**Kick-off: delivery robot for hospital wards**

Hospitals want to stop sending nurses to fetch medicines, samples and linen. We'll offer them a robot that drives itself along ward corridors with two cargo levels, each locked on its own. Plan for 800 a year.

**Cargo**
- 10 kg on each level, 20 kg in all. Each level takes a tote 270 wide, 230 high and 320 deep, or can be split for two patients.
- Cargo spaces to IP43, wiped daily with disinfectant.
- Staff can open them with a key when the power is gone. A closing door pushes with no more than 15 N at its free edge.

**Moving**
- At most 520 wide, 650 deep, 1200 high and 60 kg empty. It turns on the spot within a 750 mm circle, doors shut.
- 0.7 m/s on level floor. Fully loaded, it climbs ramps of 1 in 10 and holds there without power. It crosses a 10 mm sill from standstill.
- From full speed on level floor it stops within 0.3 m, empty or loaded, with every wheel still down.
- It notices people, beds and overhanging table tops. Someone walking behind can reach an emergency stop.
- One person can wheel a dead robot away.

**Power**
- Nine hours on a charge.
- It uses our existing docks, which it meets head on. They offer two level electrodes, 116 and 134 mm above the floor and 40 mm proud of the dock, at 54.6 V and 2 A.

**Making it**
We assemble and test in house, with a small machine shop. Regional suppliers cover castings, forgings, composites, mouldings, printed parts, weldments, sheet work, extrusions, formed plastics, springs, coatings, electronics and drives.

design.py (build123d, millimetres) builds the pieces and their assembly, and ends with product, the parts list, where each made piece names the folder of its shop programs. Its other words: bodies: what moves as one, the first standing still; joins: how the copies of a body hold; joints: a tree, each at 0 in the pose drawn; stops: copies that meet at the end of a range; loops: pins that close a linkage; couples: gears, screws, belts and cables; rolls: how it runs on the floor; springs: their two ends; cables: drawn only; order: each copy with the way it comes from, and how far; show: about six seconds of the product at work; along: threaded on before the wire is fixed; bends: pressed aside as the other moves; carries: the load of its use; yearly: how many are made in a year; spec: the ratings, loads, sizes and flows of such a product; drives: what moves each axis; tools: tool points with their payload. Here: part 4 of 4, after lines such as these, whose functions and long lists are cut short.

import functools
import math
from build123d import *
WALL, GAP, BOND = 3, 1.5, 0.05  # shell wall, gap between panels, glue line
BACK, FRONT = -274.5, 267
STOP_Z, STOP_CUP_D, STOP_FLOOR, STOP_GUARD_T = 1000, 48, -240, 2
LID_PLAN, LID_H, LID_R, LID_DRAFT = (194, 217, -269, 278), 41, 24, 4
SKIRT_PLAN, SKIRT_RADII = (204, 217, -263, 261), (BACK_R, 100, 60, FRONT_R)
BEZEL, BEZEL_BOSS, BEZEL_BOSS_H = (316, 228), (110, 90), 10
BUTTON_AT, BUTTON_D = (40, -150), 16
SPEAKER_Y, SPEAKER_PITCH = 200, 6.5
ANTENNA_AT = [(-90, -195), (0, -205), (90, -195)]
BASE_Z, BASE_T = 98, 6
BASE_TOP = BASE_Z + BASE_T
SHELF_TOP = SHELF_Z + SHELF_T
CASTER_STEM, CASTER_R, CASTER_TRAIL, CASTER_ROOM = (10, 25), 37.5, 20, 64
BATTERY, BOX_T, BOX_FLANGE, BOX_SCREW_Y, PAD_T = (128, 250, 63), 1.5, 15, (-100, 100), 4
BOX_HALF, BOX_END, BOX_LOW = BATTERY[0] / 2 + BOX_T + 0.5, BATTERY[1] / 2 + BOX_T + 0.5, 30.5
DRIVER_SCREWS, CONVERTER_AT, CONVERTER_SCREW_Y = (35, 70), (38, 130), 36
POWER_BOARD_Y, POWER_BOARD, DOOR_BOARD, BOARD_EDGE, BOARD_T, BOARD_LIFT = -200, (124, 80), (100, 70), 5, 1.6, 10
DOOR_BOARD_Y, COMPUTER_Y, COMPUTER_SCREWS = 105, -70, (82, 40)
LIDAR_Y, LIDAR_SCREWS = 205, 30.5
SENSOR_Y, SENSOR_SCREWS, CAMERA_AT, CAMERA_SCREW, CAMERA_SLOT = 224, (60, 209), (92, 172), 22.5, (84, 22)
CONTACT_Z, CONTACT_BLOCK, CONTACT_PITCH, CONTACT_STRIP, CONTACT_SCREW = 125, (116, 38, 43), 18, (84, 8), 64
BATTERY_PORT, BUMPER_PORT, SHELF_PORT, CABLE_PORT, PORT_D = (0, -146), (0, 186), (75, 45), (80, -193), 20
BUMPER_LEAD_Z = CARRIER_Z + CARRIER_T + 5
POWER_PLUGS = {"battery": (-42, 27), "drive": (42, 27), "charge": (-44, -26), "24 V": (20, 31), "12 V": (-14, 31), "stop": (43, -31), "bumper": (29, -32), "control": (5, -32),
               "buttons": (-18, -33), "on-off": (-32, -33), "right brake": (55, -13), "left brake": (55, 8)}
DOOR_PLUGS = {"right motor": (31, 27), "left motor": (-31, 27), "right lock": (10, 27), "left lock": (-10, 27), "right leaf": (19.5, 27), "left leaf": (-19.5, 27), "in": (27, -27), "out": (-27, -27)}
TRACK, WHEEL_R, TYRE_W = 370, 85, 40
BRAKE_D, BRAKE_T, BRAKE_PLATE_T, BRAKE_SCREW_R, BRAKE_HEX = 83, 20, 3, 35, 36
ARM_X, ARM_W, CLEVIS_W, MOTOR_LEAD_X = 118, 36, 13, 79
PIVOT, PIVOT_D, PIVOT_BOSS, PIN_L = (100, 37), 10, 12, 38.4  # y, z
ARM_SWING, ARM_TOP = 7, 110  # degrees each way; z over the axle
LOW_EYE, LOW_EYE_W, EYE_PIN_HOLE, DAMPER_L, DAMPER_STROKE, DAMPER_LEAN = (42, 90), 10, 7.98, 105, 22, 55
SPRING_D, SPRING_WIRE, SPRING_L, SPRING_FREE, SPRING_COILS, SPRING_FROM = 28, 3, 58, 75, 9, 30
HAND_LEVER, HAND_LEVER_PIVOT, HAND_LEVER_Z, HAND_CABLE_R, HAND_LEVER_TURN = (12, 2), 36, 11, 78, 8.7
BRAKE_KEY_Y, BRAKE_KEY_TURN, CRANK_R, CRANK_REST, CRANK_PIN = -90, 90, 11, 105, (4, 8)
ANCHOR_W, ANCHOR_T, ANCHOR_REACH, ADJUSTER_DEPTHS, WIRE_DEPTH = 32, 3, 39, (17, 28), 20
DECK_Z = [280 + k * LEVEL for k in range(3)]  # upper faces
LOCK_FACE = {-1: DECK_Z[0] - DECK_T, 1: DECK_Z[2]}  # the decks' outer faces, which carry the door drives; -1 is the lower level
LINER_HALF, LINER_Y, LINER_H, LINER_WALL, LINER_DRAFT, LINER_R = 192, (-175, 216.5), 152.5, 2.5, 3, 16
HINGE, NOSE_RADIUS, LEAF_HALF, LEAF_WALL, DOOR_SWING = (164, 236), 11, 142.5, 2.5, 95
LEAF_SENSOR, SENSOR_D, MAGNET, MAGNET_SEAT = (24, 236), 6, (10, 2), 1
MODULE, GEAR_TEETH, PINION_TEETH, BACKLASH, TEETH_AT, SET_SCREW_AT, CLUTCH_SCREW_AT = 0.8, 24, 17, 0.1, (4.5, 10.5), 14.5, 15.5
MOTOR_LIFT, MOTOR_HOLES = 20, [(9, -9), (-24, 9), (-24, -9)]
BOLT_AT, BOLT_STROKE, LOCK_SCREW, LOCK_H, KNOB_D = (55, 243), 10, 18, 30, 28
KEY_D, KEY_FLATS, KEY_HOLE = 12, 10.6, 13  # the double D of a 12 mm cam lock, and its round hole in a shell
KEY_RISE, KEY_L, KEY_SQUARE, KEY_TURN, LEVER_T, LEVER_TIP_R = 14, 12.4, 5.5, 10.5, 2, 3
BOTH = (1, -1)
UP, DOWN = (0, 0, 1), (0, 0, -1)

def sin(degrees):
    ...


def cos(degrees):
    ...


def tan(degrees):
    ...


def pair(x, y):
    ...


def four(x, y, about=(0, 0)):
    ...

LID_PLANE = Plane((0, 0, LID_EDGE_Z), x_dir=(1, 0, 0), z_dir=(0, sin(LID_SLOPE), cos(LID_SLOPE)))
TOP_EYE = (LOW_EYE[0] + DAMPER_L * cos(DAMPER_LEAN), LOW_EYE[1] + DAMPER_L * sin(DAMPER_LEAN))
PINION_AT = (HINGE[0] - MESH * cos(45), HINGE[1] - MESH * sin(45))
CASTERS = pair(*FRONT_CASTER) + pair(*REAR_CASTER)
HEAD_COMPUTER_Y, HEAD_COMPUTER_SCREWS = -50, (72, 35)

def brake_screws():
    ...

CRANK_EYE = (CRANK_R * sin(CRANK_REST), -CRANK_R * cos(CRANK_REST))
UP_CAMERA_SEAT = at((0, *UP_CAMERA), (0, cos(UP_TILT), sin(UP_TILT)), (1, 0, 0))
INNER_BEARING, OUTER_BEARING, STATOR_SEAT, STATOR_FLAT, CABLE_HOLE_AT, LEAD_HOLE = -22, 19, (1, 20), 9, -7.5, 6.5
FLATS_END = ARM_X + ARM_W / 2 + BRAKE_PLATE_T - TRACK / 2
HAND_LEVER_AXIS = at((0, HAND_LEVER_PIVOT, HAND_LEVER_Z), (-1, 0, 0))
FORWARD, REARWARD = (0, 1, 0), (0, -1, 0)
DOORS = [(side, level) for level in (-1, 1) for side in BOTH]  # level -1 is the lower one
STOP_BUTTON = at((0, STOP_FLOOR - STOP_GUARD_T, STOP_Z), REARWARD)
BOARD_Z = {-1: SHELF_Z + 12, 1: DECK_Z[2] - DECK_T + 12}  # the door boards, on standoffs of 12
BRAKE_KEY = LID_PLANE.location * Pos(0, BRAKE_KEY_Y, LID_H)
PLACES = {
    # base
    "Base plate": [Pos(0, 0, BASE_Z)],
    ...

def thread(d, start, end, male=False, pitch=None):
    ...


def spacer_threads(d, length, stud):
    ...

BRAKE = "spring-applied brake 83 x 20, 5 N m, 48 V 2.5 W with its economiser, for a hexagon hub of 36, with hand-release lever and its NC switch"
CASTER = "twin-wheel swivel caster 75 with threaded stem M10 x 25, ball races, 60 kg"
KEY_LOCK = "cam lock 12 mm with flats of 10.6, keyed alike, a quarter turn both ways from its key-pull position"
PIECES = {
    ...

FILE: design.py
    "Magnet ring": {"bought": "frameless outer-rotor BLDC motor 120 x 20, 48 V 150 W, 15 pole pairs, 5 N m rated, 12 N m peak, with Hall sensors", "finish": "steel", "material": "steel", "grams": 340},
    "Encoder head": {"bought": "read head of a 1024-line optical encoder, 5 V", "finish": "green plastic", "material": "PC", "grams": 3},
    "Encoder disc": {"bought": "code ring of a 1024-line optical encoder, 60 x 44", "finish": "chrome", "material": "aluminium", "grams": 5},
    "Motor drum": {"folder": "motor_drum", "material": "aluminium A356", "finish": "black paint"},
    "Motor cover": {"folder": "motor_cover", "material": "aluminium 6061-T6", "finish": "black anodised aluminium"},
    "Tyre": {"folder": "tyre", "material": "rubber NR", "finish": "dark grey rubber"},
    "Shaft seal": {"bought": "radial shaft seal DIN 3760 17 x 30 x 7", "finish": "black rubber", "material": "rubber NBR", "grams": 5},
    "Brake": {"bought": BRAKE, "finish": "zinc steel", "material": "steel", "grams": 520, "threads": [thread(3, (*p, 0), (*p, 7)) for p in brake_screws()]},
    "Brake disc": {"bought": BRAKE, "finish": "#4a4038 plastic", "material": "phenolic laminate", "grams": 25},
    "Brake lever": {"bought": BRAKE, "finish": "zinc steel", "material": "steel", "grams": 10},
    "Cable adjuster": {"bought": "Bowden cable adjuster M5 with lock nut", "finish": "nickel", "material": "brass", "grams": 4, "threads": [thread(5, (0, 0, 0), (0, 0, -4), True)]},
    "Cable anchor": {"folder": "cable_anchor", "material": "mild steel S235", "finish": "zinc steel"},
    "Brake crank": {"folder": "brake_crank", "material": "stainless steel 304", "finish": "stainless steel"},
    "Crank pin, thread lock": {"bought": "shoulder screw 4 x 8, M3 x 4", "finish": "stainless steel", "material": "stainless steel", "threads": [thread(3, (0, 0, 0), (0, 0, -4), True)]},
    "Cable eye": {"bought": "solder eye for two Bowden wires of 1.2, bore 4", "finish": "brass", "material": "brass"},
    "Brake plate": {"folder": "brake_plate", "material": "structural steel S355", "finish": "zinc steel"},
    "Brake screw, thread lock": {"bought": "ISO10642 M3x8"},
    # Both bearings are the sealed kind, 2RS
    "Cover bearing inner ring": {"bought": "BEARING 6003"},
    "Cover bearing outer ring": {"bought": "BEARING 6003"},
    "Drum bearing inner ring": {"bought": "BEARING 6002"},
    "Drum bearing outer ring": {"bought": "BEARING 6002"},
    "Cover screw, thread lock": {"bought": "ISO7380 M4x12"},
    "Hub cap": {"folder": "hub_cap", "material": "ABS", "finish": "black plastic"},
    "Hub cap screw, nylon lock patch": {"bought": "ISO7380 M3x6"},
    "Caster stem": {"bought": CASTER, "finish": "zinc steel", "material": "steel", "grams": 95, "threads": [thread(CASTER_STEM[0], (0, 0, 0), (0, 0, CASTER_STEM[1]), True, 1.5)]},
    "Caster fork": {"bought": CASTER, "finish": "black plastic", "material": "PA6-GF30", "grams": 75},
    "Caster wheels": {"bought": CASTER, "finish": "dark grey rubber", "material": "PA6", "grams": 150},
    "Caster nut": {"bought": "ISO7040 M10"},
    "Battery box": {"folder": "battery_box", "material": "steel DC01", "finish": "black paint"},
    "Battery": {"bought": "lithium-ion battery 48 V 12 Ah, 576 Wh, sealed to IP65, with protection board, fuse, thermistor, on-off input and fuel gauge on CAN", "finish": "#2a6fc0 plastic", "material": "ABS", "grams": 3900},
    "Battery pad": {"folder": "battery_pad", "material": "foam", "finish": "black foam"},
    "Box screw, thread lock": {"bought": "ISO7380 M4x6"},
    "Wheel driver": {"bought": "two-channel hub servo driver 48 V, 2 x 15 A, CAN", "finish": "black anodised aluminium", "material": "aluminium", "grams": 430},
    "24 V converter": {"bought": "DC-DC converter 48 V to 24 V 5 A", "finish": "aluminium", "material": "aluminium", "grams": 200},
    "12 V converter": {"bought": "DC-DC converter 48 V to 12 V 8 A", "finish": "aluminium", "material": "aluminium", "grams": 200},
    "Unit screw, thread lock": {"bought": "ISO7380 M4x8"},
    "Board spacer": {"bought": "hexagon spacer M3 x 10, male and female", "finish": "zinc steel", "material": "steel", "threads": spacer_threads(3, 10, 4)},
    "Power board": {"folder": "power_board", "material": "FR4", "finish": "green"},
    "Door board": {"folder": "door_board", "material": "FR4", "finish": "green"},
    "Board screw": {"bought": "ISO7380 M3x6"},
    "Board standoff": {"bought": "STANDOFF M3x12"},
    "Sensor bracket": {"folder": "sensor_bracket", "material": "aluminium 5052-H32", "finish": "aluminium"},
    "Bracket screw": {"bought": "ISO7380 M4x8"},
    "Depth camera": {"bought": "infrared stereo depth camera 90 x 25 x 25, USB 5 V 2 W", "finish": "dark grey paint", "material": "aluminium", "grams": 72, "threads": [thread(3, (*p, 0), (*p, 6)) for p in pair(CAMERA_SCREW, 0)]},
    "Camera bracket": {"folder": "camera_bracket", "material": "aluminium 5052-H32", "finish": "aluminium"},
    "Camera screw": {"bought": "ISO7380 M3x6"},
    "Contact block": {"folder": "contact_block", "material": "PC V0", "finish": "black plastic"},
    "Charging strip": {"folder": "charging_strip", "material": "brass C260", "finish": "nickel"},
    "Block nut": {"bought": "CLINCH M3"},
    "Block screw": {"bought": "ISO7380 M3x8"},
    "Base post": {"folder": "base_post", "material": "aluminium 6061-T6", "finish": "aluminium"},
    "Top plate": {"folder": "top_plate", "material": "aluminium 5052-H32", "finish": "aluminium"},
    "Plate grommet": {"bought": "push-in rubber grommet 20 x 16 for 3 mm plate", "finish": "black rubber", "material": "rubber"},
    "Lidar": {"bought": "2D lidar scanner 77 x 77 x 39, 30 m, 5 V 3 W", "finish": "black plastic", "material": "PC", "grams": 190, "threads": [thread(3, (*p, 0), (*p, 8)) for p in four(LIDAR_SCREWS, LIDAR_SCREWS)]},
    "Lidar screw": {"bought": "ISO7380 M3x10"},
    "Motion computer": {"bought": "Linux box computer with guarded fan, inertial unit, eight isolated 24 V inputs of 4.7 kohm, three relay outputs, two CAN ports and RS485, 12 V 18 W", "finish": "black anodised aluminium", "material": "aluminium", "grams": 750},
    "Screen computer": {"bought": "Android box computer with Wi-Fi, 4G, long-range radio and amplifier, 12 V 8 W", "finish": "black anodised aluminium", "material": "aluminium", "grams": 420},
    "Computer nut": {"bought": "CLINCH M4"},
    "Computer screw": {"bought": "ISO7380 M4x8"},
    "Tie screw, thread lock": {"bought": "ISO4762 M6x120"},
    "Front post": {"folder": "front_post", "material": "aluminium 6063-T6", "finish": "aluminium"},
    "Rear post": {"folder": "rear_post", "material": "aluminium 6063-T6", "finish": "aluminium"},
    "Lower deck": {"folder": "lower_deck", "material": "aluminium 5052-H32", "finish": "aluminium"},
    "Middle deck": {"folder": "middle_deck", "material": "aluminium 5052-H32", "finish": "aluminium"},
    "Top deck": {"folder": "top_deck", "material": "aluminium 5052-H32", "finish": "aluminium"},
    "Deck nut": {"bought": "CLINCH M5"},
    "Deck screw": {"bought": "ISO7380 M5x20"},
    "Deck grommet": {"bought": "push-in rubber grommet 20 x 16 for 2 mm plate", "finish": "black rubber", "material": "rubber"},
    "Liner tub": {"folder": "liner_tub", "material": "ABS", "finish": "light grey plastic"},
    "Liner hood": {"folder": "liner_hood", "material": "ABS", "finish": "light grey plastic"},
    "Liner nut": {"bought": "CLINCH M4"},
    "Liner washer": {"bought": "NYLON M4"},
    "Liner screw, nylon lock patch": {"bought": "ISO7380 M4x8"},
    "Divider rail": {"folder": "divider_rail", "material": "ABS", "finish": "light grey plastic"},
    "Rail screw, nylon lock patch": {"bought": "ISO4762 M4x8"},
    "Divider guide": {"folder": "divider_guide", "material": "ABS", "finish": "light grey plastic"},
    "Divider": {"folder": "divider", "material": "ABS", "finish": "light grey plastic"},
    "Divider stile": {"folder": "divider_stile", "material": "ABS", "finish": "light grey plastic"},
    "Door seal": {"folder": "door_seal", "material": "foam", "finish": "dark grey foam"},
    "Doorway strip": {"bought": "soft PVC strip 15 x 1, cut to length", "finish": "light grey plastic", "material": "PVC"},
    "Door leaf": {"folder": "door_leaf", "material": "PC-ABS", "finish": "#c9ccd0 plastic"},
    "Leaf back": {"folder": "leaf_back", "material": "ABS", "finish": "light grey plastic"},
    "Leaf plug": {"bought": "rubber blanking plug for a 7 mm hole", "finish": "light grey rubber", "material": "rubber EPDM"},
    "Leaf magnet": {"bought": "MAGNET 10x2"},
    "Leaf sensor": {"bought": "reed switch in a threaded barrel M6 x 0.75 with flange, 30 V 0.1 A", "finish": "white plastic", "material": "PA6", "grams": 2, "threads": [thread(SENSOR_D, (0, 0, 0), (0, 0, -8), True, 0.75)]},
    "Sensor nut": {"bought": "panel nut M6 x 0.75", "finish": "nickel", "material": "brass", "grams": 1, "threads": [thread(SENSOR_D, (0, 0, 0), (0, 0, 2.5), False, 0.75)]},
    "Sill grommet": {"bought": "push-in rubber grommet 15 x 13 for 3 mm plate", "finish": "light grey rubber", "material": "rubber EPDM"},
    "Lip seal": {"bought": "self-adhesive silicone lip seal, 8 wide, for gaps of 1 to 3", "finish": "dark grey rubber", "material": "silicone"},
    "Door shaft": {"folder": "door_shaft", "material": "stainless steel 303", "finish": "stainless steel"},
    "Leaf screw, nylon lock patch": {"bought": "ISO7380 M3x10"},
    "Door bush": {"bought": "polymer plain bush 6 x 10 x 4", "finish": "#3a3a3c plastic", "material": "PA6", "grams": 1},
    "Bush keeper": {"folder": "bush_keeper", "material": "stainless steel 304", "finish": "stainless steel"},
    "Keeper nut": {"bought": "CLINCH M3"},
    "Keeper screw": {"bought": "ISO7380 M3x6"},
    "Middle bush": {"folder": "middle_bush", "material": "acetal (POM)", "finish": "black plastic"},
    "Door gear": {"folder": "door_gear", "material": "brass C360", "finish": "brass"},
    "Gear set screw, thread lock": {"bought": "ISO4026 M4x5"},
    "Door pinion": {"folder": "door_pinion", "material": "steel C45", "finish": "steel"},
    "Pinion bush": {"bought": "flanged polymer plain bush 6 x 8 x 4", "finish": "#3a3a3c plastic", "material": "PA6", "grams": 1},
    "Clutch hub": {"folder": "clutch_hub", "material": "steel C45", "finish": "steel"},
    "Slip clutch": {"bought": "light tolerance ring BN 8 x 7 as torque limiter, slips at 0.8 to 1 N m", "finish": "stainless steel", "material": "stainless spring steel 301", "grams": 0.3, "flexible": True},
    "Clutch set screw, thread lock": {"bought": "ISO4026 M4x5"},
    "Door gearmotor": {"bought": "DC worm gear motor 24 V 4 W, 300:1, 10 rpm, 0.9 N m, with Hall encoder and suppression capacitors", "finish": "steel", "material": "zinc", "grams": 165},
    "Gearmotor shaft": {"bought": "DC worm gear motor 24 V 4 W, 300:1, 10 rpm, 0.9 N m, with Hall encoder and suppression capacitors", "finish": "steel", "material": "steel", "grams": 6},
    "Gearmotor standoff": {"bought": "STANDOFF M3x22"},
    "Gearmotor screw, thread lock": {"bought": "ISO4762 M3x30"},
    "Lock solenoid": {"bought": "solenoid bolt 24 V 5 W, 10 mm stroke, spring return, with bolt position switch and release knob", "finish": "zinc steel", "material": "steel", "grams": 42},
    "Lock bolt": {"bought": "solenoid bolt 24 V 5 W, 10 mm stroke, spring return, with bolt position switch and release knob", "finish": "stainless steel", "material": "steel", "grams": 9},
    "Lock nut": {"bought": "CLINCH M3"},
    "Lock screw": {"bought": "ISO7380 M3x8"},
    "Lock plate": {"folder": "lock_plate", "material": "stainless steel 304", "finish": "stainless steel"},
    "Bolt guard": {"folder": "bolt_guard", "material": "stainless steel 303", "finish": "stainless steel"},
    "Key lock": {"bought": KEY_LOCK, "finish": "chrome", "material": "zinc", "grams": 8, "threads": [thread(KEY_D, (0, 0, 0), (0, 0, 0.4 - KEY_L), True, 1)]},
    "Key plug": {"bought": KEY_LOCK, "finish": "chrome", "material": "zinc", "grams": 5, "threads": [thread(4, (0, 0, 0.1 - KEY_L - LEVER_T), (0, 0, 7.6 - KEY_L - LEVER_T))]},
    "Key lock nut": {"bought": "panel nut M12 x 1", "finish": "nickel", "material": "brass", "grams": 2, "threads": [thread(KEY_D, (0, 0, 0), (0, 0, 3), False, 1)]},
    "Release lever": {"folder": "release_lever", "material": "stainless steel 304", "finish": "stainless steel"},
    "Lever screw, nylon lock patch": {"bought": "ISO7380 M4x6"},
    "Panel mount": {"folder": "panel_mount", "material": "aluminium 5052-H32", "finish": "aluminium"},
    "Mount nut": {"bought": "CLINCH M4"},
    "Mount screw": {"bought": "ISO7380 M4x8"},
    "Chin screw": {"bought": "ISO7380 M4x10"},
    "Front hanger": {"folder": "front_hanger", "material": "aluminium 5052-H32", "finish": "aluminium"},
    "Rear hanger": {"folder": "rear_hanger", "material": "aluminium 5052-H32", "finish": "aluminium"},
    "Screen bezel": {"folder": "screen_bezel", "material": "PC-ABS", "finish": "black plastic"},
    "Touch screen": {"bought": "open-frame touch screen 11.6 inch with front gasket, 12 V 6 W", "finish": "#101820 plastic", "material": "aluminium", "grams": 620},
    "Screen screw": {"bought": "TAPPING 2.9x9.5"},
    "Power button": {"bought": "latching push button 16 mm, IP67, 60 V 1 A", "finish": "stainless steel", "material": "stainless steel", "grams": 12, "threads": [thread(16, (0, 0, 0), (0, 0, -14), True, 1)]},
    "Wheel release button": {"bought": "push button 16 mm, IP67, 60 V 1 A", "finish": "stainless steel", "material": "stainless steel", "grams": 12, "threads": [thread(16, (0, 0, 0), (0, 0, -14), True, 1)]},
    "Button nut": {"bought": "panel nut M16 x 1", "finish": "nickel", "material": "brass", "grams": 3, "threads": [thread(16, (0, 0, 0), (0, 0, 3), False, 1)]},
    "Speaker": {"bought": "waterproof speaker 40 mm, 8 ohm 3 W, with adhesive gasket", "finish": "black plastic", "material": "ABS", "grams": 30},
    "Antenna": {"bought": "self-adhesive foil antenna 70 x 18", "finish": "black plastic", "material": "PET", "grams": 3},
}


def some(name, first=1, count=None):
    """Names of a piece's copies: all of them, or count from the first."""
    return [f"{name}-{k}" for k in range(first, first + count if count else len(PLACES[name]) + 1)]


def share(name, k, parts):
    """The k-th of so many equal shares of a piece's copies."""
    count = len(PLACES[name]) // parts
    return some(name, (k - 1) * count + 1, count)


def each(k, *names):
    return [f"{name}-{k}" for name in names]


def place_of(copy):
    name, _, k = copy.rpartition("-")
    return PLACES[name][int(k) - 1]


def axis_of(copy):
    return tuple(round(c, 4) + 0.0 for c in Plane(place_of(copy)).z_dir)


def put(names, way=None, travel=30):
    names = [names] if isinstance(names, str) else names
    return {"put": names, "from": way, "travel": travel} if way else {"put": names}


def along_axis(names, travel=20, sense=1):
    """Steps that bring each copy in along its own axis."""
    ways = {}
    for name in names:
        ways.setdefault(tuple(sense * c + 0.0 for c in axis_of(name)), []).append(name)
    return [put(group, way, travel) for way, group in ways.items()]


def group(name, *steps):
    return {"group": name, "steps": list(steps)}


def joined(names, to, how):
    return [[name, to, how] for name in names]


SIDES = [(1, 1, "right"), (2, -1, "left")]
CASTER_NAMES = ["front right", "front left", "rear right", "rear left"]
DOOR_NAMES = ["lower right", "lower left", "upper right", "upper left"]
DECKS = ["Lower deck-1", "Middle deck-1", "Top deck-1"]
ARM_RANGE = [-ARM_SWING, ARM_SWING]  # from droop to bump

bodies, joints, joins, couples, drives, stops, loops, springs, order = {"frame": []}, [], [], [], [], [], [], [], []


def joint(name, kind, base, members, point, axis, **more):
    bodies[name] = members
    joints.append({"name": name, "type": kind, "on": base, "moves": name, "at": tuple(point), "axis": axis, **more})


# ---- wheels and suspension
for k, s, side in SIDES:
    out, inward, along = (s, 0, 0), (-s, 0, 0), axis_of(f"Damper rod-{k}")
    arm, wheel, damper, rod = (f"{side} {what}" for what in ("arm", "wheel", "damper", "damper rod"))
    joint(arm, "hinge", "frame", each(k, "Suspension arm", "Clamp plate", "Damper pin", "Motor shaft", "Lead bush", "Shaft grommet", "Stator", "Encoder head", "Cover bearing inner ring", "Drum bearing inner ring", "Brake", "Brake plate")
          + share("Arm bush", k, 2) + share("Brake screw, thread lock", k, 2) + share("Clamp screw, thread lock", k, 2) + each(k, "Cable adjuster"),
          (s * ARM_X, *PIVOT), (-1, 0, 0), range=ARM_RANGE)
    joint(f"{side} brake lever", "hinge", arm, each(k, "Brake lever"), (place_of(f"Brake-{k}") * HAND_LEVER_AXIS).position, (0, -s, 0), range=(0, HAND_LEVER_TURN))
    couples.append({"follows": f"{side} brake lever", "drive": "brake key", "ratio": HAND_LEVER_TURN / BRAKE_KEY_TURN, "cable": True})  # the mean over the crank's quarter turn
    joint(wheel, "hinge", arm, each(k, "Motor drum", "Motor cover", "Magnet ring", "Tyre", "Hub cap", "Encoder disc", "Cover bearing outer ring", "Drum bearing outer ring", "Shaft seal", "Brake disc")
          + share("Cover screw, thread lock", k, 2) + share("Hub cap screw, nylon lock patch", k, 2), (s * TRACK / 2, 0, WHEEL_R), (-1, 0, 0))
    joint(damper, "hinge", "frame", each(k, "Damper body"), (s * ARM_X, *TOP_EYE), (1, 0, 0), range=(-2, 2))  # the arm moves its lower eye almost along its own line
    joint(rod, "slide", damper, each(k, "Damper rod") + share("Spring seat", k, 2), (s * ARM_X, *LOW_EYE), along, range=(-DAMPER_STROKE / 2, DAMPER_STROKE / 2))
    loops.append({"between": [rod, arm], "at": (s * ARM_X, *LOW_EYE), "axis": (1, 0, 0)})
    springs.append({"copy": f"Spring-{k}", **{end: [body, tuple((place_of(f"Spring-{k}") * Pos(0, 0, z)).position)] for end, body, z in (("from", rod, 0), ("to", damper, SPRING_L))}})
    stops += [{"joint": arm, "at": angle, "between": each(k, "Suspension arm", buffer_name)} for angle, buffer_name in zip(ARM_RANGE, ("Droop buffer", "Bump buffer"))]
    drives.append({"joint": wheel, "by": each(k, "Stator", "Magnet ring"), "rated": 5, "peak": 12, "speed": 540, "brake": True})
    joins += [each(k, *two) + [how] for *two, how in (
        ("Stator", "Motor shaft", "glue"), ("Encoder head", "Stator", "glue"), ("Magnet ring", "Motor drum", "glue"), ("Tyre", "Motor drum", "glue"), ("Encoder disc", "Motor cover", "glue"),
        ("Cover bearing inner ring", "Motor shaft", "glue"), ("Drum bearing inner ring", "Motor shaft", "glue"), ("Cover bearing outer ring", "Motor cover", "press"),
        ("Drum bearing outer ring", "Motor drum", "press"), ("Lead bush", "Motor shaft", "press"), ("Shaft grommet", "Motor shaft", "press"), ("Damper pin", "Suspension arm", "press"),
        ("Shaft seal", "Motor cover", "press"), ("Arm pin", "Pivot yoke", "press"))]
    joins += joined(share("Arm bush", k, 2), f"Suspension arm-{k}", "press") + joined(share("Yoke dowel", k, 2), f"Pivot yoke-{k}", "press")
    order += [
        group(f"{side} stator", put(f"Stator-{k}"), put(f"Encoder head-{k}", inward), put(f"Motor shaft-{k}", inward, 60), put(f"Lead bush-{k}", UP, 10), put(f"Shaft grommet-{k}", inward, 10)),
        group(f"{side} cover", put(f"Motor cover-{k}"), put(f"Shaft seal-{k}", out), put(each(k, "Cover bearing inner ring", "Cover bearing outer ring"), out), put(f"Encoder disc-{k}", out)),
        group(f"{side} brake", put(each(k, "Brake", "Brake disc", "Brake lever")), put(f"Brake plate-{k}", inward), *along_axis(share("Brake screw, thread lock", k, 2))),
        group(f"{side} yoke", put(f"Pivot yoke-{k}"), *along_axis(share("Yoke dowel", k, 2))),
        # A press fixture guides the stator into the magnets
        group(f"{side} hub motor", put(f"Motor drum-{k}"), put(each(k, "Drum bearing inner ring", "Drum bearing outer ring"), inward, 60), put(f"Magnet ring-{k}", inward, 50), put(f"Tyre-{k}", inward, 50),
              put(f"@{side} stator", inward, 60), put(f"@{side} cover", inward, 70), *along_axis(share("Cover screw, thread lock", k, 2)), put(f"Hub cap-{k}", out), *along_axis(share("Hub cap screw, nylon lock patch", k, 2)),
              put(f"@{side} brake", inward, 70)),
        group(f"{side} coil-over", put(each(k, "Damper body", "Damper rod")), put(f"Spring-{k}", tuple(-c for c in along), 100), *[put(seat, tuple(-c for c in along), 40) for seat in share("Spring seat", k, 2)]),
        group(f"{side} suspension", put(f"Suspension arm-{k}"), *along_axis(share("Arm bush", k, 2)), put(f"@{side} coil-over", UP, 60), put(f"Damper pin-{k}", (1, 0, 0), 45),
              put(share("Pivot pin", k, 2), (1, 0, 0), 50), put(f"Right cheek-{k}", (1, 0, 0)), put(f"Left cheek-{k}", (-1, 0, 0)), *along_axis(share("Pin screw, thread lock", k, 2)))]

for k, ((x, y), corner) in enumerate(zip(CASTERS, CASTER_NAMES), 1):
    joint(f"{corner} swivel", "hinge", "frame", [f"Caster fork-{k}"], (x, y, BASE_Z - 11), UP)
    joint(f"{corner} caster", "hinge", f"{corner} swivel", [f"Caster wheels-{k}"], (x, y - CASTER_TRAIL, CASTER_R), (-1, 0, 0))

# ---- doors, their drives and bolts
for k, ((s, v), which) in enumerate(zip(DOORS, DOOR_NAMES), 1):
    door, pinion, bolt = (f"{which} {what}" for what in ("door", "pinion", "bolt"))
    joint(bolt, "slide", "frame", [f"Lock bolt-{k}"], place_of(f"Lock bolt-{k}").position, (0, 0, v), range=(0, BOLT_STROKE), holds_by=each(k, "Lock bolt", "Lock solenoid"))
    joint(door, "hinge", "frame", each(k, "Door leaf", "Leaf back", "Leaf plug", "Leaf magnet", "Door shaft", "Door gear", "Gear set screw, thread lock") + share("Leaf screw, nylon lock patch", k, 4) + [f"Lip seal-{(k + 1) // 2}"] * (s > 0),
          place_of(f"Door leaf-{k}").position, (0, 0, -s), range=(0, DOOR_SWING), after={bolt: BOLT_STROKE})
    joint(pinion, "hinge", "frame", each(k, "Door pinion", "Slip clutch", "Clutch hub", "Clutch set screw, thread lock", "Gearmotor shaft"), place_of(f"Door pinion-{k}").position, (0, 0, -s))
    couples.append({"follows": pinion, "drive": door, "ratio": -GEAR_TEETH / PINION_TEETH, "between": each(k, "Door pinion", "Door gear")})
    drives += [{"joint": door, "by": each(k, "Door gearmotor", "Gearmotor shaft"), "rated": 1.2, "peak": 2, "speed": 42, "brake": False},
               {"joint": bolt, "by": each(k, "Lock solenoid", "Lock bolt"), "rated": 3, "peak": 5, "speed": 60, "brake": False}]
    joins += [each(k, *two) + [how] for *two, how in (
        ("Leaf back", "Door leaf", "glue"), ("Leaf magnet", "Door leaf", "glue"), ("Leaf plug", "Door leaf", "press"), ("Slip clutch", "Clutch hub", "press"), ("Door pinion", "Slip clutch", "press"))]
    joins += joined(each(k, "Door bush", "Leaf sensor"), DECKS[v + 1], "press")
    order.append(group(f"{which} leaf", put(f"Door leaf-{k}"), put(f"Leaf back-{k}", REARWARD), *along_axis(each(k, "Leaf magnet", "Leaf plug")), *[put(f"Lip seal-{(k + 1) // 2}", (-1, 0, 0))] * (s > 0)))
    order.append(group(f"{which} clutch", put(f"Clutch hub-{k}"), put(f"Slip clutch-{k}", (0, 0, -v)), put(f"Door pinion-{k}", (0, 0, -v))))
    order.append(group(f"{which} drive", put(each(k, "Door gearmotor", "Gearmotor shaft")), put(f"@{which} clutch", (0, 0, -v)), *along_axis([f"Clutch set screw, thread lock-{k}"], 8)))

for k, level in enumerate(("lower", "upper"), 1):
    unbolted = {f"{level} {side} bolt": BOLT_STROKE for side in ("right", "left")}
    opened = {**unbolted, **{f"{level} {side} door": DOOR_SWING for side in ("right", "left")}}
    joint(f"{level} key", "hinge", "frame", each(k, "Key plug", "Release lever", "Lever screw, nylon lock patch"), place_of(f"Key lock-{k}").position, FORWARD, range=(-KEY_TURN, KEY_TURN),
          after=unbolted, holds_by=each(k, "Key plug", "Key lock"))
    joint(f"{level} divider", "slide", "frame", each(k, "Divider", "Divider stile"), place_of(f"Divider-{k}").position, FORWARD, range=(0, 440), comes_out=True, after=opened)
    joins += [each(k, "Divider rail", "Liner tub") + ["rests"], each(k, "Divider guide", "Liner hood") + ["glue"], each(k, "Liner hood", "Liner tub") + ["glue"],
              each(k, "Divider stile", "Divider") + ["glue"], [f"Door seal-{k}", "Door surround-1", "glue"], [f"Lip seal-{k}", f"Door leaf-{2 * k - 1}", "glue"],
              *[[f"Doorway strip-{k}", edge, "glue"] for edge in ("Door surround-1", *each(k, "Liner tub", "Liner hood"))]]
joint("brake key", "hinge", "frame", each(3, "Key plug", "Lever screw, nylon lock patch") + each(1, "Brake crank", "Crank pin, thread lock", "Cable eye"), BRAKE_KEY.position, axis_of("Key lock-3"),
      range=(0, BRAKE_KEY_TURN), holds_by=each(3, "Key plug", "Key lock"))
joint("stop button", "slide", "frame", ["Stop button cap-1"], STOP_BUTTON.position, FORWARD, range=(0, 4), holds_by=["Stop button cap-1", "Stop button-1"])

# ---- what is pressed into each plate before it is built in
PRESSED = {
    "Sensor bracket-1": some("Block nut"),
    "Top plate-1": share("Computer nut", 1, 2) + share("Board standoff", 1, 2),
    DECKS[0]: share("Deck nut", 1, 3) + share("Liner nut", 1, 2) + share("Lock nut", 1, 2) + share("Keeper nut", 1, 2) + share("Pinion bush", 1, 2) + share("Gearmotor standoff", 1, 2),
    DECKS[1]: share("Deck nut", 2, 3) + share("Liner nut", 2, 2) + share("Spine nut", 1, 2) + some("Middle bush"),
    DECKS[2]: share("Deck nut", 3, 3) + share("Lock nut", 2, 2) + share("Keeper nut", 2, 2) + share("Pinion bush", 2, 2) + share("Gearmotor standoff", 2, 2)
    + share("Computer nut", 2, 2) + share("Board standoff", 2, 2) + share("Spine nut", 2, 2) + some("Mount nut", 7),
    **{f"Panel mount-{k}": [f"Mount nut-{k}"] for k in range(1, 7)}}
GROMMETS = {"Base plate-1": some("Base grommet"), "Door surround-1": some("Sill grommet", 1, 4), "Middle sill-1": some("Sill grommet", 5), "Top plate-1": some("Plate grommet"),
            **{deck_name: share("Deck grommet", k, 3) for k, deck_name in enumerate(DECKS, 1)}}
for plate_name, names in PRESSED.items():
    joins += joined(names, plate_name, "press")
for plate_name, names in GROMMETS.items():
    joins += joined(names, plate_name, "snap")


def fitted(plate_name):
    """Steps that press a plate's nuts and standoffs in, and push its grommets home."""
    names = PRESSED.get(plate_name, [])
    return [put(plate_name), *along_axis([n for n in names if "standoff" not in n], 12), *along_axis([n for n in names if "standoff" in n], 25, -1), *along_axis(GROMMETS.get(plate_name, []), 12)]


# Brackets are bonded to the shells with methacrylate, plastics to each other with solvent cement.
joins += (joined(some("Front clip") + ["Sensor window-1", "Middle sill-1"], "Door surround-1", "glue") + joined(some("Panel mount", 5), "Chin-1", "glue")
          + joined(share("Rear clip", 1, 2) + share("Side hook", 1, 2), "Right panel-1", "glue") + joined(share("Rear clip", 2, 2) + share("Side hook", 2, 2), "Left panel-1", "glue")
          + joined(some("Front hanger") + some("Rear hanger") + some("Antenna") + ["Screen bezel-1", "Speaker-1", "Cable anchor-1"], "Lid-1", "glue") + joined(some("Charging strip"), "Contact block-1", "glue")
          + [["Bumper-1", "Front skirt-1", "glue"], ["Battery pad-1", "Base plate-1", "glue"]] + [each(k, "Screw cap", "Back screw") + ["clamp"] for k in range(1, 5)])

order += [
    *[group(f"mount {k}", *fitted(f"Panel mount-{k}")) for k in range(1, 7)],

    group("sensors", *fitted("Sensor bracket-1"), put("Contact block-1", FORWARD), put(some("Charging strip"), FORWARD), *along_axis(some("Block screw")), put(some("Depth camera", 1, 2), FORWARD), *along_axis(some("Camera screw", 1, 4))),
    group("upward camera", put("Camera bracket-1"), *along_axis(["Depth camera-3"]), *along_axis(some("Camera screw", 5))),
    group("top plate", *fitted("Top plate-1"), put("Lidar-1", UP), *along_axis(share("Lidar screw", 1, 2)),
          put("@upward camera", DOWN), *along_axis(share("Lidar screw", 2, 2)), put("Motion computer-1", UP), *along_axis(share("Computer screw", 1, 2)), put("Door board-1", UP), *along_axis(share("Board screw", 2, 3))),
    group("middle deck", *fitted(DECKS[1])),
    group("top deck", *fitted(DECKS[2]), put("Screen computer-1", UP), *along_axis(share("Computer screw", 2, 2)), put("Door board-2", UP), *along_axis(share("Board screw", 3, 3)),
          *[put(f"@mount {k}", UP) for k in range(1, 5)], *along_axis(share("Mount screw", 2, 2))),
    *[group(f"hood {k}", put(f"Liner hood-{k}"), put(f"Divider guide-{k}", DOWN, 160)) for k in (1, 2)],
    group("middle sill", *fitted("Middle sill-1")),
    group("surround", *fitted("Door surround-1"), put("@middle sill", FORWARD, 60), put(some("Door seal"), FORWARD, 50), put(some("Front clip") + some("Lock plate"), REARWARD, 70),
          *[put(each(k, "Key lock", "Key plug"), FORWARD) for k in (1, 2)], *along_axis(some("Key lock nut", 1, 2)), put(some("Release lever"), REARWARD), *along_axis(some("Lever screw, nylon lock patch", 1, 2))),
    *[group(f"divider {k}", put(f"Divider-{k}"), put(f"Divider stile-{k}", FORWARD)) for k in (1, 2)],
    group("tower", *fitted(DECKS[0]), put("Front post-1", (1, 0, 0)), put("Front post-2", (-1, 0, 0)), put(some("Rear post"), REARWARD), *along_axis(share("Deck screw", 1, 3), 25),
          *[step for k, above in ((1, "@middle deck"), (2, "@top deck")) for step in (
              put(f"Liner tub-{k}", UP, 700), *along_axis(share("Liner washer", k, 2)), *along_axis(share("Liner screw, nylon lock patch", k, 2) + share("Rail screw, nylon lock patch", k, 2)),
              put(f"Divider rail-{k}", UP, 160), put(f"@hood {k}", UP, 550), put(above, UP, 360), *along_axis(share("Deck screw", k + 1, 3), 25))],
          put("Stop spine-1", REARWARD), *along_axis(some("Spine screw")),
          *along_axis(some("Leaf sensor")), *along_axis(some("Sensor nut")), put("@surround", FORWARD, 160), *along_axis(some("Bolt guard"), 25), *along_axis(some("Front clip screw")), put(some("Doorway strip"), FORWARD, 70),
          *[put(f"@divider {k}", FORWARD, 440) for k in (1, 2)], *[put(f"@{which} leaf", FORWARD, 50) for which in DOOR_NAMES],
          *along_axis(some("Door shaft"), 340), *along_axis(some("Leaf screw, nylon lock patch")), *along_axis(some("Door bush")), *along_axis(some("Bush keeper")), *along_axis(some("Keeper screw")),
          *along_axis(some("Door gear")), *along_axis(some("Gear set screw, thread lock"), 8),
          *[put(f"@{which} drive", (0, 0, v), 40) for (s, v), which in zip(DOORS, DOOR_NAMES)], *along_axis(some("Gearmotor screw, thread lock"), 35),
          *[put(each(k, "Lock solenoid", "Lock bolt"), (0, 0, v), 40) for k, (s, v) in enumerate(DOORS, 1)], *along_axis(some("Lock screw")), put("Sensor window-1", DOWN)),
    group("chin", put("Chin-1"), put("@mount 5", REARWARD), put("@mount 6", REARWARD)),
    group("front skirt", put("Front skirt-1"), put("Bumper-1", FORWARD, 100)),
    group("crank", put("Brake crank-1"), *along_axis(["Cable eye-1"]), *along_axis(["Crank pin, thread lock-1"])),
    group("lid", put("Lid-1"), *along_axis(some("Front hanger") + some("Rear hanger"), 50), *along_axis(some("Antenna") + ["Speaker-1", "Cable anchor-1"], 50, -1), *along_axis(["Screen bezel-1"]), *along_axis(["Touch screen-1"], 50, -1),
          *along_axis(some("Screen screw")), *along_axis(["Power button-1", "Wheel release button-1"], 35), *along_axis(some("Button nut"), 35),
          *along_axis(each(3, "Key lock", "Key plug")), *along_axis(["Key lock nut-3"]), put("@crank", axis_of("Cable eye-1")), *along_axis(["Lever screw, nylon lock patch-3"] + some("Cable adjuster", 3))),
    *[group(f"{side} panel", put(f"{side.title()} panel-1"), put(share("Rear clip", k, 2), (-s, 0.3, 0), 60), put(share("Side hook", k, 2), (-s, 0, 0))) for k, s, side in SIDES],
    group("back", put("Back panel-1"), put("Stop guard-1", REARWARD), put(["Stop button-1", "Stop button cap-1"], REARWARD, 70), put("Stop button nut-1", FORWARD, 50)),
    # the base
    *fitted("Base plate-1"), *along_axis(some("Droop buffer") + some("Bump buffer") + some("Board spacer")),
    *[step for k, s, side in SIDES for step in (
        {"put": [f"@{side} suspension"], "path": [(0, 0, 3), (160 * s, 0, 0)]}, *along_axis(share("Cheek screw, thread lock", k, 2)),
        {"put": [f"@{side} yoke"], "path": [(0, 0, -7), (0, 36, 0), (0, 0, -80)]}, *along_axis(share("Yoke screw, thread lock", k, 2), 25), *along_axis([f"Arm pin-{k}"], 60),
        put(f"@{side} hub motor", DOWN, 120), put(f"Clamp plate-{k}", DOWN), *along_axis(share("Clamp screw, thread lock", k, 2), 25), *along_axis([f"Cable adjuster-{k}"], 10))],
    put("Battery pad-1", DOWN), put("Battery-1", DOWN), put("Battery box-1", DOWN, 70), *along_axis(some("Box screw, thread lock")),
    put(["Wheel driver-1", "24 V converter-1", "12 V converter-1", "Power board-1"], UP, 100), *along_axis(some("Unit screw, thread lock") + share("Board screw", 1, 3)),
    put("@sensors", FORWARD, 80), *along_axis(some("Bracket screw")), put(some("Base post"), UP), put("@top plate", UP, 50),
    # the tower, and the skin from the floor upward
    put("@tower", UP, 120), *along_axis(some("Tie screw, thread lock"), 130),
    *[put(each(k, "Caster stem", "Caster fork", "Caster wheels"), DOWN, 40) for k in range(1, 5)], *along_axis(some("Caster nut"), 25), put("@chin", FORWARD, 100), *along_axis(some("Chin screw")),
    *along_axis(some("Skirt spacer")), put("Bumper carrier-1", DOWN, 100), *along_axis(some("Carrier screw, thread lock")),
    put(["Rear skirt-1"], DOWN, 95), put("@front skirt", DOWN, 95), *along_axis(some("Skirt screw, nylon lock patch")),
    put("@lid", UP, 150), *along_axis(share("Mount screw", 1, 2)),
    *[{"put": [f"@{side} panel"], "path": [(0, 0, -6), (0.8 * s, -13, 0), (110 * s, 0, 0)]} for k, s, side in SIDES], *along_axis(some("Rear clip screw") + some("Back spacer")),
    {"put": ["@back"], "path": [(0, -0.5, -11), (0, -90, 0)]}, *along_axis(some("Back screw") + some("Edge screw")), *along_axis(some("Screw cap"))]


# ---- cables
def cable(d, finish, *corners, end_on="frame", bend=4):
    """A cable along straight runs, with bends of so many diameters' radius where the runs allow; its last run lies on end_on."""
    points = [Vector(*p) for p in corners]
    ways, runs = [(b - a).normalized() for a, b in zip(points, points[1:])], [(b - a).length for a, b in zip(points, points[1:])]
    room = [run * (0.97 if k in (0, len(runs) - 1) else 0.49) for k, run in enumerate(runs)]
    through = [(points[0], ways[0])]
    for k, corner in enumerate(points[1:-1]):
        back = min(bend * d * max(tan(ways[k].get_angle(ways[k + 1]) / 2), 0.5), room[k], room[k + 1])
        through += [(corner - ways[k] * back, ways[k]), (corner + ways[k + 1] * back, ways[k + 1])]
    through.append((points[-1], ways[-1]))
    moving = len(through) - 2 if len(points) > 2 and not end_on.endswith("only") else 0
    return {"d": d, "finish": finish + " rubber", "through": [[end_on.removesuffix(" only") if k >= moving else "frame", tuple(p), tuple(w)] for k, (p, w) in enumerate(through)]}


def bowden(start, casing, end):
    """A casing, and the steel wire that runs through it and its adjusters, from one body's point to another's."""
    first, last = ([body, tuple(Vector(point) + Vector(way) * reach), way] for (body, point, way), reach in ((casing["through"][0], -13), (casing["through"][-1], 13)))
    inside = [first, *casing["through"], last]
    lead_in, lead_out = (tuple((Vector(b) - Vector(a)).normalized()) for a, b in ((start[1], inside[0][1]), (inside[-1][1], end[1])))
    return [casing, {"d": 1.2, "finish": "stainless steel", "through": [[*start, lead_in], *inside, [*end, lead_out]]}]


def rising(point, z):
    """A cable's start on an upright plug, and the corner above it."""
    return point, (*point[:2], z)


def power_plug(name, dx=0):
    return POWER_PLUGS[name][0] + dx, POWER_BOARD_Y + POWER_PLUGS[name][1], BASE_TOP + BOARD_LIFT + BOARD_T


def door_plug(name, level):
    return DOOR_PLUGS[name][0], DOOR_BOARD_Y + DOOR_PLUGS[name][1], BOARD_Z[level] + BOARD_T


def driver_socket(side, y):
    return side * 53, y, BASE_TOP + 19


def converter_socket(side, outlet):
    return side * (CONVERTER_AT[0] + (18 if outlet else -18)), CONVERTER_AT[1] - 32, BASE_TOP + 17


def motion_socket(x, end):
    """A socket on the motion computer's front (1) or back (-1), and the corner before it."""
    return [(x, COMPUTER_Y + end * (59 + out), SHELF_TOP + 15) for out in (0, 24)]


def screen_socket(x, end):
    return [(x, HEAD_COMPUTER_Y + end * (54 + out), DECK_Z[2] + 12) for out in (0, 20)]


def in_lid(x, y, depth):
    return tuple(LID_PLANE.from_local_coords((x, y, LID_H - depth)))


def riser(side, angle, *heights):
    """The cables stand in a ring in each rear port; the angle counts from outboard toward the front."""
    return [(side * (CABLE_PORT[0] + 4.5 * cos(angle)), CABLE_PORT[1] + 4.5 * sin(angle), z) for z in heights]


def through_shelf(side, dx, dy, *heights):
    return [(side * SHELF_PORT[0] + dx, SHELF_PORT[1] + dy, z) for z in heights]


BATTERY_LEAD_Z, LIDAR_LEAD_Z, SOCKET_Z, HEAD_Z = BOX_LOW + BOX_T + 46, SHELF_TOP + 9, SHELF_TOP + 15, DECK_Z[2] + 12
# Rails
#   48 V, 13 A peak: battery, which the latching power button switches on at its on-off input, through the power board's 15 A fuse. It always feeds the 12 V converter and the stop loops.
#   48 V drive rail, 11 A peak: through the power board's two MOSFET switches in series, which start softly, to the wheel driver and the 24 V converter.
#   54.6 V, 2 A: the dock, whose electrodes reach over the bumper, through the two charging strips, a fuse and a blocking diode, which keeps the strips dead.
#   24 V, 2 A peak: 24 V converter, to the lower door board and on to the upper one. Each board makes its own 5 V for its encoders and switches.
#   12 V, 4 A: 12 V converter, to the motion computer and on to the screen computer. Their sockets give 5 V to the lidar and the cameras.
# Loads and inputs
#   Hub motors, Hall sensors, encoders: wheel driver, one cable each through the hollow shaft. The driver takes CAN from the motion computer.
#   Brakes, 0.2 A each to lift and 0.05 A to hold: the power board's brake output, which switches both their ends, one cable each. Their springs apply them at every stop and without power.
#     The key in the lid lifts them by hand, needs no power, and can't be drawn until they are on again; their levers' switches then open the second stop loop.
#   Door gearmotors with encoders, solenoid bolts with switches, leaf sensors: their level's door board, on RS485 from the motion computer.
#     A door homes on its leaf sensor; its bolt is let go only then, and it counts as locked when both switches are made.
#   Stop button: each of its two contacts opens one MOSFET switch and the brake output, which cuts all ten drives. The bumper is in series with the second contact.
#     The motion computer reads both loops, the rail behind each switch, the brake output and the dock on its 24 V inputs, through 6.8 kohm each: 17 to 23 V and 3.3 to 4.6 mA.
#     It enables the second switch only after a reset, and tests the brake output before each run. It may bridge the bumper, never the button, to creep backward.
#   Wheel release button: a seventh input. While it is held and both loops are whole, the computer lifts the brakes and the motors hold the speed under 0.3 m/s; a button that sticks is reported.
#   Battery: gives its charge and current on CAN, through the on-off cable and the control cable. With a tenth left and no dock in reach, the robot parks and switches the pack off.
#   No plug fits another socket of the power board, save the two brakes', which are wired alike. Both supply sockets of a door board have the same pins.
#   Lidar, three depth cameras, fan: motion computer. Screen, speaker and antennas: screen computer, on Ethernet.
cables = [
    cable(6, "red", (0, -BATTERY[1] / 2 - 3, BATTERY_LEAD_Z), (0, BATTERY_PORT[1] - 2, BATTERY_LEAD_Z), (0, BATTERY_PORT[1] - 2, 150), *rising(power_plug("battery"), 150)[::-1]),
    cable(6, "red", *rising(power_plug("drive"), 155), *rising(driver_socket(1, -38), 155)[::-1]),
    cable(4, "red", *rising(power_plug("24 V"), 165), *rising(converter_socket(1, False), 165)[::-1]),
    cable(4, "red", *rising(power_plug("12 V"), 165), *rising(converter_socket(-1, False), 165)[::-1]),
    *[cable(2.5, colour, (s * (CONTACT_STRIP[0] / 2 - 2.5), FRONT - 10, CONTACT_Z + s * CONTACT_PITCH / 2), (s * (CONTACT_STRIP[0] / 2 - 2.5), 190, CONTACT_Z + s * CONTACT_PITCH / 2), (s * 36, 175, 179 + 3 * s),
            (-33 + 3 * s, 60, 179 + 3 * s), *rising(power_plug("charge", 3 * s), 179 + 3 * s)[::-1]) for s, colour in ((1, "red"), (-1, "black"))],
    cable(3, "black", (0, SKIRT_PLAN[3] - 1, BUMPER_LEAD_Z), (*BUMPER_PORT, BUMPER_LEAD_Z), (*BUMPER_PORT, 145), (0, -100, 145), (28, -150, 145), *rising(power_plug("bumper"), 145)[::-1]),
    cable(4, "yellow", *rising(power_plug("stop"), 150), *riser(1, 144, 150, 960), (45, -176, STOP_Z), (0, -176, STOP_Z), (0, STOP_FLOOR - STOP_GUARD_T + 44, STOP_Z)),
    cable(4.5, "grey", *rising(power_plug("control"), 160), *riser(-1, 270, 160, SOCKET_Z + 4), (-25, -175, SOCKET_Z), *motion_socket(-25, -1)[:1]),
    cable(3, "grey", *rising(driver_socket(1, 0), 150), *through_shelf(1, 0, -4, 150, SOCKET_Z), *motion_socket(50, 1)[::-1]),
    cable(4, "red", *rising(converter_socket(-1, True), 150), *through_shelf(-1, 0, -3, 150, SOCKET_Z), (-50, 11, SOCKET_Z), *motion_socket(-50, 1)[:1]),
    cable(4, "red", *rising(converter_socket(1, True), 150), *through_shelf(1, -3.5, 2, 150, 240), *rising(door_plug("in", -1), 240)[::-1]),
    cable(3, "grey", *motion_socket(25, 1), (25, 45, 232), *rising((DOOR_PLUGS["in"][0] - 5, *door_plug("in", -1)[1:]), 232)[::-1]),
    *[cable(3, "black", (s * CAMERA_AT[0], SENSOR_Y, CAMERA_AT[1]), (s * CAMERA_AT[0], 170, CAMERA_AT[1]), *through_shelf(s, s * 3.5, 3, CAMERA_AT[1], 228), (x, 22, 228), (x, 5, SOCKET_Z), *motion_socket(x, 1)[:1]) for s, x in ((1, 4), (-1, -29))],
    cable(3, "black", *[tuple((UP_CAMERA_SEAT * Pos(0, 0, -back)).position) for back in (0, 16)], (-12, 195, 158), *through_shelf(-1, 3.5, 3, 162, 236), (-21, 24, 232), (-21, 5, SOCKET_Z), *motion_socket(-21, 1)[:1]),
    cable(3, "black", (-38.5, LIDAR_Y, LIDAR_LEAD_Z), (-64, LIDAR_Y, LIDAR_LEAD_Z), (-64, 62, LIDAR_LEAD_Z), (-4, 25, SOCKET_Z), *motion_socket(-4, 1)[:1]),
    cable(5, "red", *rising(door_plug("out", -1), 250), (-83.5, 0, 250), *riser(-1, 90, 250, 955), (-83.5, 0, 955), (27, 40, 955), *rising(door_plug("in", 1), 955)[::-1]),
    cable(4, "red", *motion_socket(-50, -1), *riser(-1, 180, SOCKET_Z + 15, HEAD_Z + 12), (-44, -135, HEAD_Z), *screen_socket(-44, -1)[:1]),
    cable(4, "blue", *motion_socket(50, -1), *riser(1, 72, SOCKET_Z + 15, HEAD_Z + 12), (44, -135, HEAD_Z), *screen_socket(44, -1)[:1]),
    cable(4, "black", *screen_socket(0, 1), in_lid(0, 25, 40), in_lid(0, 25, BEZEL_BOSS_H + 2)),
    cable(2, "black", *screen_socket(-22, 1), (-22, 30, 968), in_lid(-8, SPEAKER_Y - 40, 26), in_lid(0, SPEAKER_Y - 12, 16)),
    cable(2.5, "grey", (4.5, -BATTERY[1] / 2 - 3, BATTERY_LEAD_Z), *[(4.5, BATTERY_PORT[1] + 2, z) for z in (BATTERY_LEAD_Z, 174)], *rising(power_plug("on-off"), 174)[::-1]),
    *[cable(2.5, "grey", *rising(power_plug("buttons", -2 * s), 170), *riser(1, 252 + 36 * s, 170, 940), in_lid(s * BUTTON_AT[0], BUTTON_AT[1], 60), in_lid(s * BUTTON_AT[0], BUTTON_AT[1], 28)) for s in BOTH],
    *[cable(1.2, "black", *screen_socket(4 * k - 4, -1), (x / 6, -130, 1020), in_lid(x, y + 5, 16), in_lid(x, y + 5, WALL + 1.2)) for k, (x, y) in enumerate(ANTENNA_AT)]]
for k, s, side in SIDES:
    bore_end, lead_x, brake_x = TRACK / 2 + CABLE_HOLE_AT - 8, TRACK / 2 + CABLE_HOLE_AT, TRACK / 2 + FLATS_END + 4
    cables += [cable(6, "black", *rising(driver_socket(s, 38), 160), (s * MOTOR_LEAD_X, 0, 160), (s * MOTOR_LEAD_X, 0, WHEEL_R), (s * bore_end, 0, WHEEL_R), end_on=f"{side} arm"),
               cable(3, "black", *rising(power_plug(f"{side} brake"), 138), (s * 66, -150, 138), (s * brake_x, -115, 138), *[(s * brake_x, -r * sin(30), WHEEL_R + r * cos(30)) for r in (95, BRAKE_D / 2)], end_on=f"{side} arm"),
               cable(1.5, "yellow", (s * bore_end, 0, WHEEL_R), (s * lead_x, 0, WHEEL_R), (s * lead_x, 0, WHEEL_R + 22), (s * (TRACK / 2 + STATOR_SEAT[0]), 0, WHEEL_R + 22), end_on=f"{side} arm only"),
               cable(1, "grey", (s * bore_end, 1.3, WHEEL_R), (s * lead_x, 1.3, WHEEL_R), (s * lead_x, 1.3, WHEEL_R + 16), (s * lead_x, 20, WHEEL_R + 10), (s * lead_x, 18, WHEEL_R - 26), (s * lead_x, 6, WHEEL_R - 26), end_on=f"{side} arm only")]
    # the hand release, whose coiled steel casings take wider bends than the leads
    low, high = ([tuple((place_of(f"Cable adjuster-{n}") * Pos(0, 0, z)).position) for z in (9, 70)] for n in (k, k + 2))
    nipple, crank_eye = (s * (TRACK / 2 + FLATS_END + HAND_LEVER_Z + 1), 0, WHEEL_R + HAND_CABLE_R), tuple((BRAKE_KEY * Pos(*CRANK_EYE, -WIRE_DEPTH)).position)
    casing = cable(5, "black", *high, *riser(s, 0, 960, 140), *low[::-1], end_on=f"{side} arm", bend=10)
    cables += bowden(("brake key", crank_eye), casing, (f"{side} brake lever", nipple))
for s, v in DOORS:
    side, motor_z, lock_z = "right" if s > 0 else "left", LOCK_FACE[v] + v * (MOTOR_LIFT + 11), LOCK_FACE[v] + v * 24
    cables += [cable(3, "black", *rising(door_plug(f"{side} motor", v), motor_z), (s * 62, PINION_AT[1], motor_z), (s * (PINION_AT[0] - 71), PINION_AT[1], motor_z)),
               cable(2.5, "grey", *rising(door_plug(f"{side} lock", v), lock_z), (s * BOLT_AT[0], 215, lock_z), (s * BOLT_AT[0], BOLT_AT[1] - 8, lock_z)),
               cable(2, "grey", *rising(door_plug(f"{side} leaf", v), lock_z), *rising((s * LEAF_SENSOR[0], LEAF_SENSOR[1], LOCK_FACE[v] + v * 10), lock_z)[::-1])]


def doors_to(level, angle):
    return {f"{level} {side} door": angle for side in ("right", "left")}


def bolts_to(stroke):
    return {f"{which} bolt": stroke for which in DOOR_NAMES}


product = {
    "name": "Hospital delivery robot",
    "yearly": 800,
    "pieces": PIECES,
    "bodies": bodies, "joins": joins, "joints": joints, "couples": couples, "loops": loops, "springs": springs, "stops": stops, "drives": drives,
    "bends": [[f"Lip seal-{k}", f"Door leaf-{2 * k}"] for k in (1, 2)],
    "rolls": {"along": FORWARD, "wheels": [[f"{side} wheel", f"Tyre-{k}"] for k, s, side in SIDES] + [[f"{corner} caster", f"Caster wheels-{k}"] for k, corner in enumerate(CASTER_NAMES, 1)]},
    "tools": [{"on": f"Liner tub-{k}", "at": (0, 20, z + LINER_WALL), "payload_kg": 10} for k, z in enumerate(DECK_Z[:2], 1)],
    "carries": [{"on": some("Liner tub"), "newtons": 200}],
    "cables": cables,
    "order": order,
    "show": [
        {"move": {"roll": 500}, "seconds": 1.5},
        {"move": bolts_to(BOLT_STROKE), "seconds": 0.3},
        {"move": doors_to("upper", DOOR_SWING), "seconds": 1.2},
        {"move": doors_to("lower", DOOR_SWING), "seconds": 1.2},
        {"move": {**doors_to("upper", 0), **doors_to("lower", 0)}, "seconds": 1.2},
        {"move": bolts_to(0), "seconds": 0.3},
        {"move": {"roll": 0}, "seconds": 1.3}],
    "spec": {"size": [459, 565, 1081], "grams": 48000, "volts": 48, "watts": 60, "run_hours": 9,  # 549 over the shells, and the bumper before them
             "ip": 43},  # the cargo levels are sealed; the base and the head only shed drips, as the wheel wells and panel gaps are open
}
